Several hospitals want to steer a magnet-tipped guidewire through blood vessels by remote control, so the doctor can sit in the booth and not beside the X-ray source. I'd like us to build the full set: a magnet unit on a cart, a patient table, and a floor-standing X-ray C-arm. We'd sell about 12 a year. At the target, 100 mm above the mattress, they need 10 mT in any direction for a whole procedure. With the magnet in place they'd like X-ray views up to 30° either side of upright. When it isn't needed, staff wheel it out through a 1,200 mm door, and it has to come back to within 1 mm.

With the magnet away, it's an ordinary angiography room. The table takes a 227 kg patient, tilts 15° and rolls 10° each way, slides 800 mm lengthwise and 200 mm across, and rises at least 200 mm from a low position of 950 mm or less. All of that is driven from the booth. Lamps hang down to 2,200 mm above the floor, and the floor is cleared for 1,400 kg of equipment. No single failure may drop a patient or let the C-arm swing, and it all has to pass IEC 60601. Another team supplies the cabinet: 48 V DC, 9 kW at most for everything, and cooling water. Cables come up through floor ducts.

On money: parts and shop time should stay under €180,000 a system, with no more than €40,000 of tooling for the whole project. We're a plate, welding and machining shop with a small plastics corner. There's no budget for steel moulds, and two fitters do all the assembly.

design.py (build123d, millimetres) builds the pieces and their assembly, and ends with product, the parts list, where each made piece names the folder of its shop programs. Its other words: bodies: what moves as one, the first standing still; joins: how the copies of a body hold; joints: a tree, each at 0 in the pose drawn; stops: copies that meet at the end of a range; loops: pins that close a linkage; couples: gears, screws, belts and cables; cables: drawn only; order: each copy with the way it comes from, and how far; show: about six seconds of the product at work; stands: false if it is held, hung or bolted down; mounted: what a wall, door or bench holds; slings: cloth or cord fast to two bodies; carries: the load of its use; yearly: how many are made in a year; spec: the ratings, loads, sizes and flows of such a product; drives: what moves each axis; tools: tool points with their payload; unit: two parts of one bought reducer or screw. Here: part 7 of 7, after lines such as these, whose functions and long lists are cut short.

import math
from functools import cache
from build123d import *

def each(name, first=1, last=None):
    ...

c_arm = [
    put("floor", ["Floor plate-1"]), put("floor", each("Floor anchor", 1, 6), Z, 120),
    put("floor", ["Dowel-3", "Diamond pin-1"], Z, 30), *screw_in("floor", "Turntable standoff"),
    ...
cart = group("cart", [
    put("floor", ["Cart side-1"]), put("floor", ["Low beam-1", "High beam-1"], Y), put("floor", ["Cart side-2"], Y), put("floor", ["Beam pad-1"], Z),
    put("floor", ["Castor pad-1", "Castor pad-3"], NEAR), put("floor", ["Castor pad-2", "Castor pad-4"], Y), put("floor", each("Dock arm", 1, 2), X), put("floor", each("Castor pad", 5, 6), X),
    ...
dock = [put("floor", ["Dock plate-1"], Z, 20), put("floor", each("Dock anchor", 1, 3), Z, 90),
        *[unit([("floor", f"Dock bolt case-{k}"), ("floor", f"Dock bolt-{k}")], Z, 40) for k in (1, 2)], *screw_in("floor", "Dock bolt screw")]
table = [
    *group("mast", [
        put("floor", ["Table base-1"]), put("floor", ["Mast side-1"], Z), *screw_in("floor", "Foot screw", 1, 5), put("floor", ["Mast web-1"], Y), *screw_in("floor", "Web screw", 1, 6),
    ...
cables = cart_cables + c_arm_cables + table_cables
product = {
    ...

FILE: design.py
    # Supply: no mains reaches the units. The cart's socket takes fused 48 V 2 x 40 A, that of the C-arm's drives and the table's 48 V 40 A; each also takes 24 V 5 A, the fieldbus
    #   and the stop loop, and its shell earths the frame. The cabinet with the supplies, fuses, controller, image computer and chiller, and the exposure pedal in the booth, are left out;
    # 48 V: socket -> chain of drives, 2 x 6 mm2 throughout. 24 V: socket -> interlock board (5 A fuse, 4.3 A at most) -> the drives' logic, brakes and safe-torque-off inputs, in the same chain.
    #   Standby batteries 1 and 2 charge from both rails of C-arm and table, and hold them up for 10 minutes of creep when they fail; diodes in the cabinet keep them from feeding back.
    # Cart: each pole of contactor 1 -> a shunt regulator and a chain of four coil drives (50 A) -> one shielded pair each -> two windings in series; their thermistors return in that cable.
    #   When the contactor opens, the coils' current freewheels into the regulators, which live on the link itself and hold it at 56 V: 200 A and 400 J each at most.
    #   Stop button 1, the four lid switches in series, the two dock bolts' switches, and the two leak sensors and the leak tape in series -> interlock board 1 -> contactor 1 and the coil drives' enable inputs.
    # C-arm: servo drives 1 swivel, 2 propeller (20 A, 60 A peak), 3 orbit (11 A), 4 detector lift, 5 detector turn (3 A); each hybrid cable carries phases, brake and encoder.
    #   Drives 1 and 2 also work a neck brake each. Drives 3 to 5 pass the neck's slip ring, and 4 and 5 also the reel's, to the source's junction box.
    #   Stop button 3, rescue switch 2, the guard sensor and the two cover sensors -> interlock board 2 -> contactor 2.
    # Imaging has a socket of its own: 48 V 20 A -> contactor 2 -> X-ray source; 24 V 3 A -> detector (2 A); Gigabit Ethernet from the detector; the pedal's
    #   exposure enable and the frame sync. All pass both slip rings, and the detector's also the turner's.
    # Table: servo drives 6 roll, 7 tilt, 8 lift (20 A, 60 A peak), 9 cross float, 10 long float (11 A). Drive 8 also works the lift brake; the safety edge reaches drive 10's stop input
    #   by two cores of its motor's cable. Interlock board 3 -> console board (24 V 1 A, RS-485, stop loop, enable, rescue) -> joysticks, keypad, readout, touch screen, stop button 2,
    #   rescue switch 1 and the level switch. The two cart sensors, in series -> interlock board 3. On all three boards, plugs bridge the touch, dock and leak inputs that are not used.
    # The lift brake and the two neck brakes sit behind the belts, and close with the motors' own. If a brake's speed sensor and its motor's encoder disagree, a belt has failed, and it closes at once.
    # Enable: a joystick's dead-man contact -> two transistors in series, one for each of the console's processors -> every servo drive's enable input; the booth's desk feeds the same line.
    #   Each processor reads one channel of the sticks, and opens the line if the two differ, or if a broken wire lets one fall to 0 V.
    # Stop loop: two channels run from 24 V in series through the buttons of cart, table and C-arm, by way of the cabinet, and back to the relays of every interlock board.
    #   Any button drops them all: the contactors cut off the coils and the X-ray source, the drives lose their torque, and the brakes close.
    #   A lid switch, a proximity sensor or the safety edge stops every axis, and leaves only the way back free.
    # Cart in or out: a link in the cart's socket says that it is plugged in. Relay K3 on the table's board bridges the cart's part of the loop only while it is unplugged and neither sensor sees it.
    #   So with the cart in but unplugged nothing moves; with it in and plugged the axes creep until both dock bolts are down; with it away they run at full speed.
    # Rescue: each switch works only while it is held, past the stop loop and on the standby battery; coils and X-ray source stay off.
    #   To "drive", two poles give the unit's drives their torque back, at creep: the table follows the joysticks, and the C-arm retraces its last moves.
    #   To "free", the third pole lifts the brakes of the swivel, or of both floats while the level switch is closed, past the drives' electronics; they are then pushed by hand.
    #   If a drive of tilt or roll has failed, its cylinder is wound level by hand.
    # Water: 3 bar, coupling 1 -> manifold 1 -> the eight coolers in series, and the cold plate -> manifold 2 -> coupling 2. The bulkhead parts their fittings from the electrics, and what leaks
    #   runs to the bowl or the apron's floor. A leak sensor, the tape or the chiller's flow switch stops pump and coils.
    "cables": cables,
    # The units are built apart. On site the cart is centred on the beam first, the dock plate is anchored to suit it, and the table is set up in line.
    # From then on the cart comes and goes sideways, 75 behind its place: its castors run between floor plate and dock plate, and with the orbit at -36 its leading leg passes under the tube.
    "order": c_arm + cart + dock + table,
    "stands": False, "mounted": ["Floor plate-1", "Table base-1", *each("Floor anchor", 1, 10), "Dock plate-1", *each("Dock anchor", 1, 3)],
    "show": [
        {"move": {"lift": 50, "long float": 260, "cross float": 60, "detector lift": 50}, "seconds": 1.2},
        {"move": {"propeller": 20, "orbit": -18, "detector turn": 90, "swivel": 4}, "seconds": 1.3},
        {"move": {"propeller": -20, "orbit": 8, "detector turn": -45, "detector lift": -60, "swivel": -4, "cross float": -60}, "seconds": 1.5},
        {"move": {"propeller": 0, "orbit": 0, "swivel": 0, "detector lift": 50, "tilt": 6, "roll": 5}, "seconds": 1.2},
        {"move": {"lift": 0, "long float": 0, "cross float": 0, "detector lift": 0, "detector turn": 0, "tilt": 0, "roll": 0}, "seconds": 1.2}],
    "spec": {"grams": 1200000, "volts": 48, "watts": 9000}}
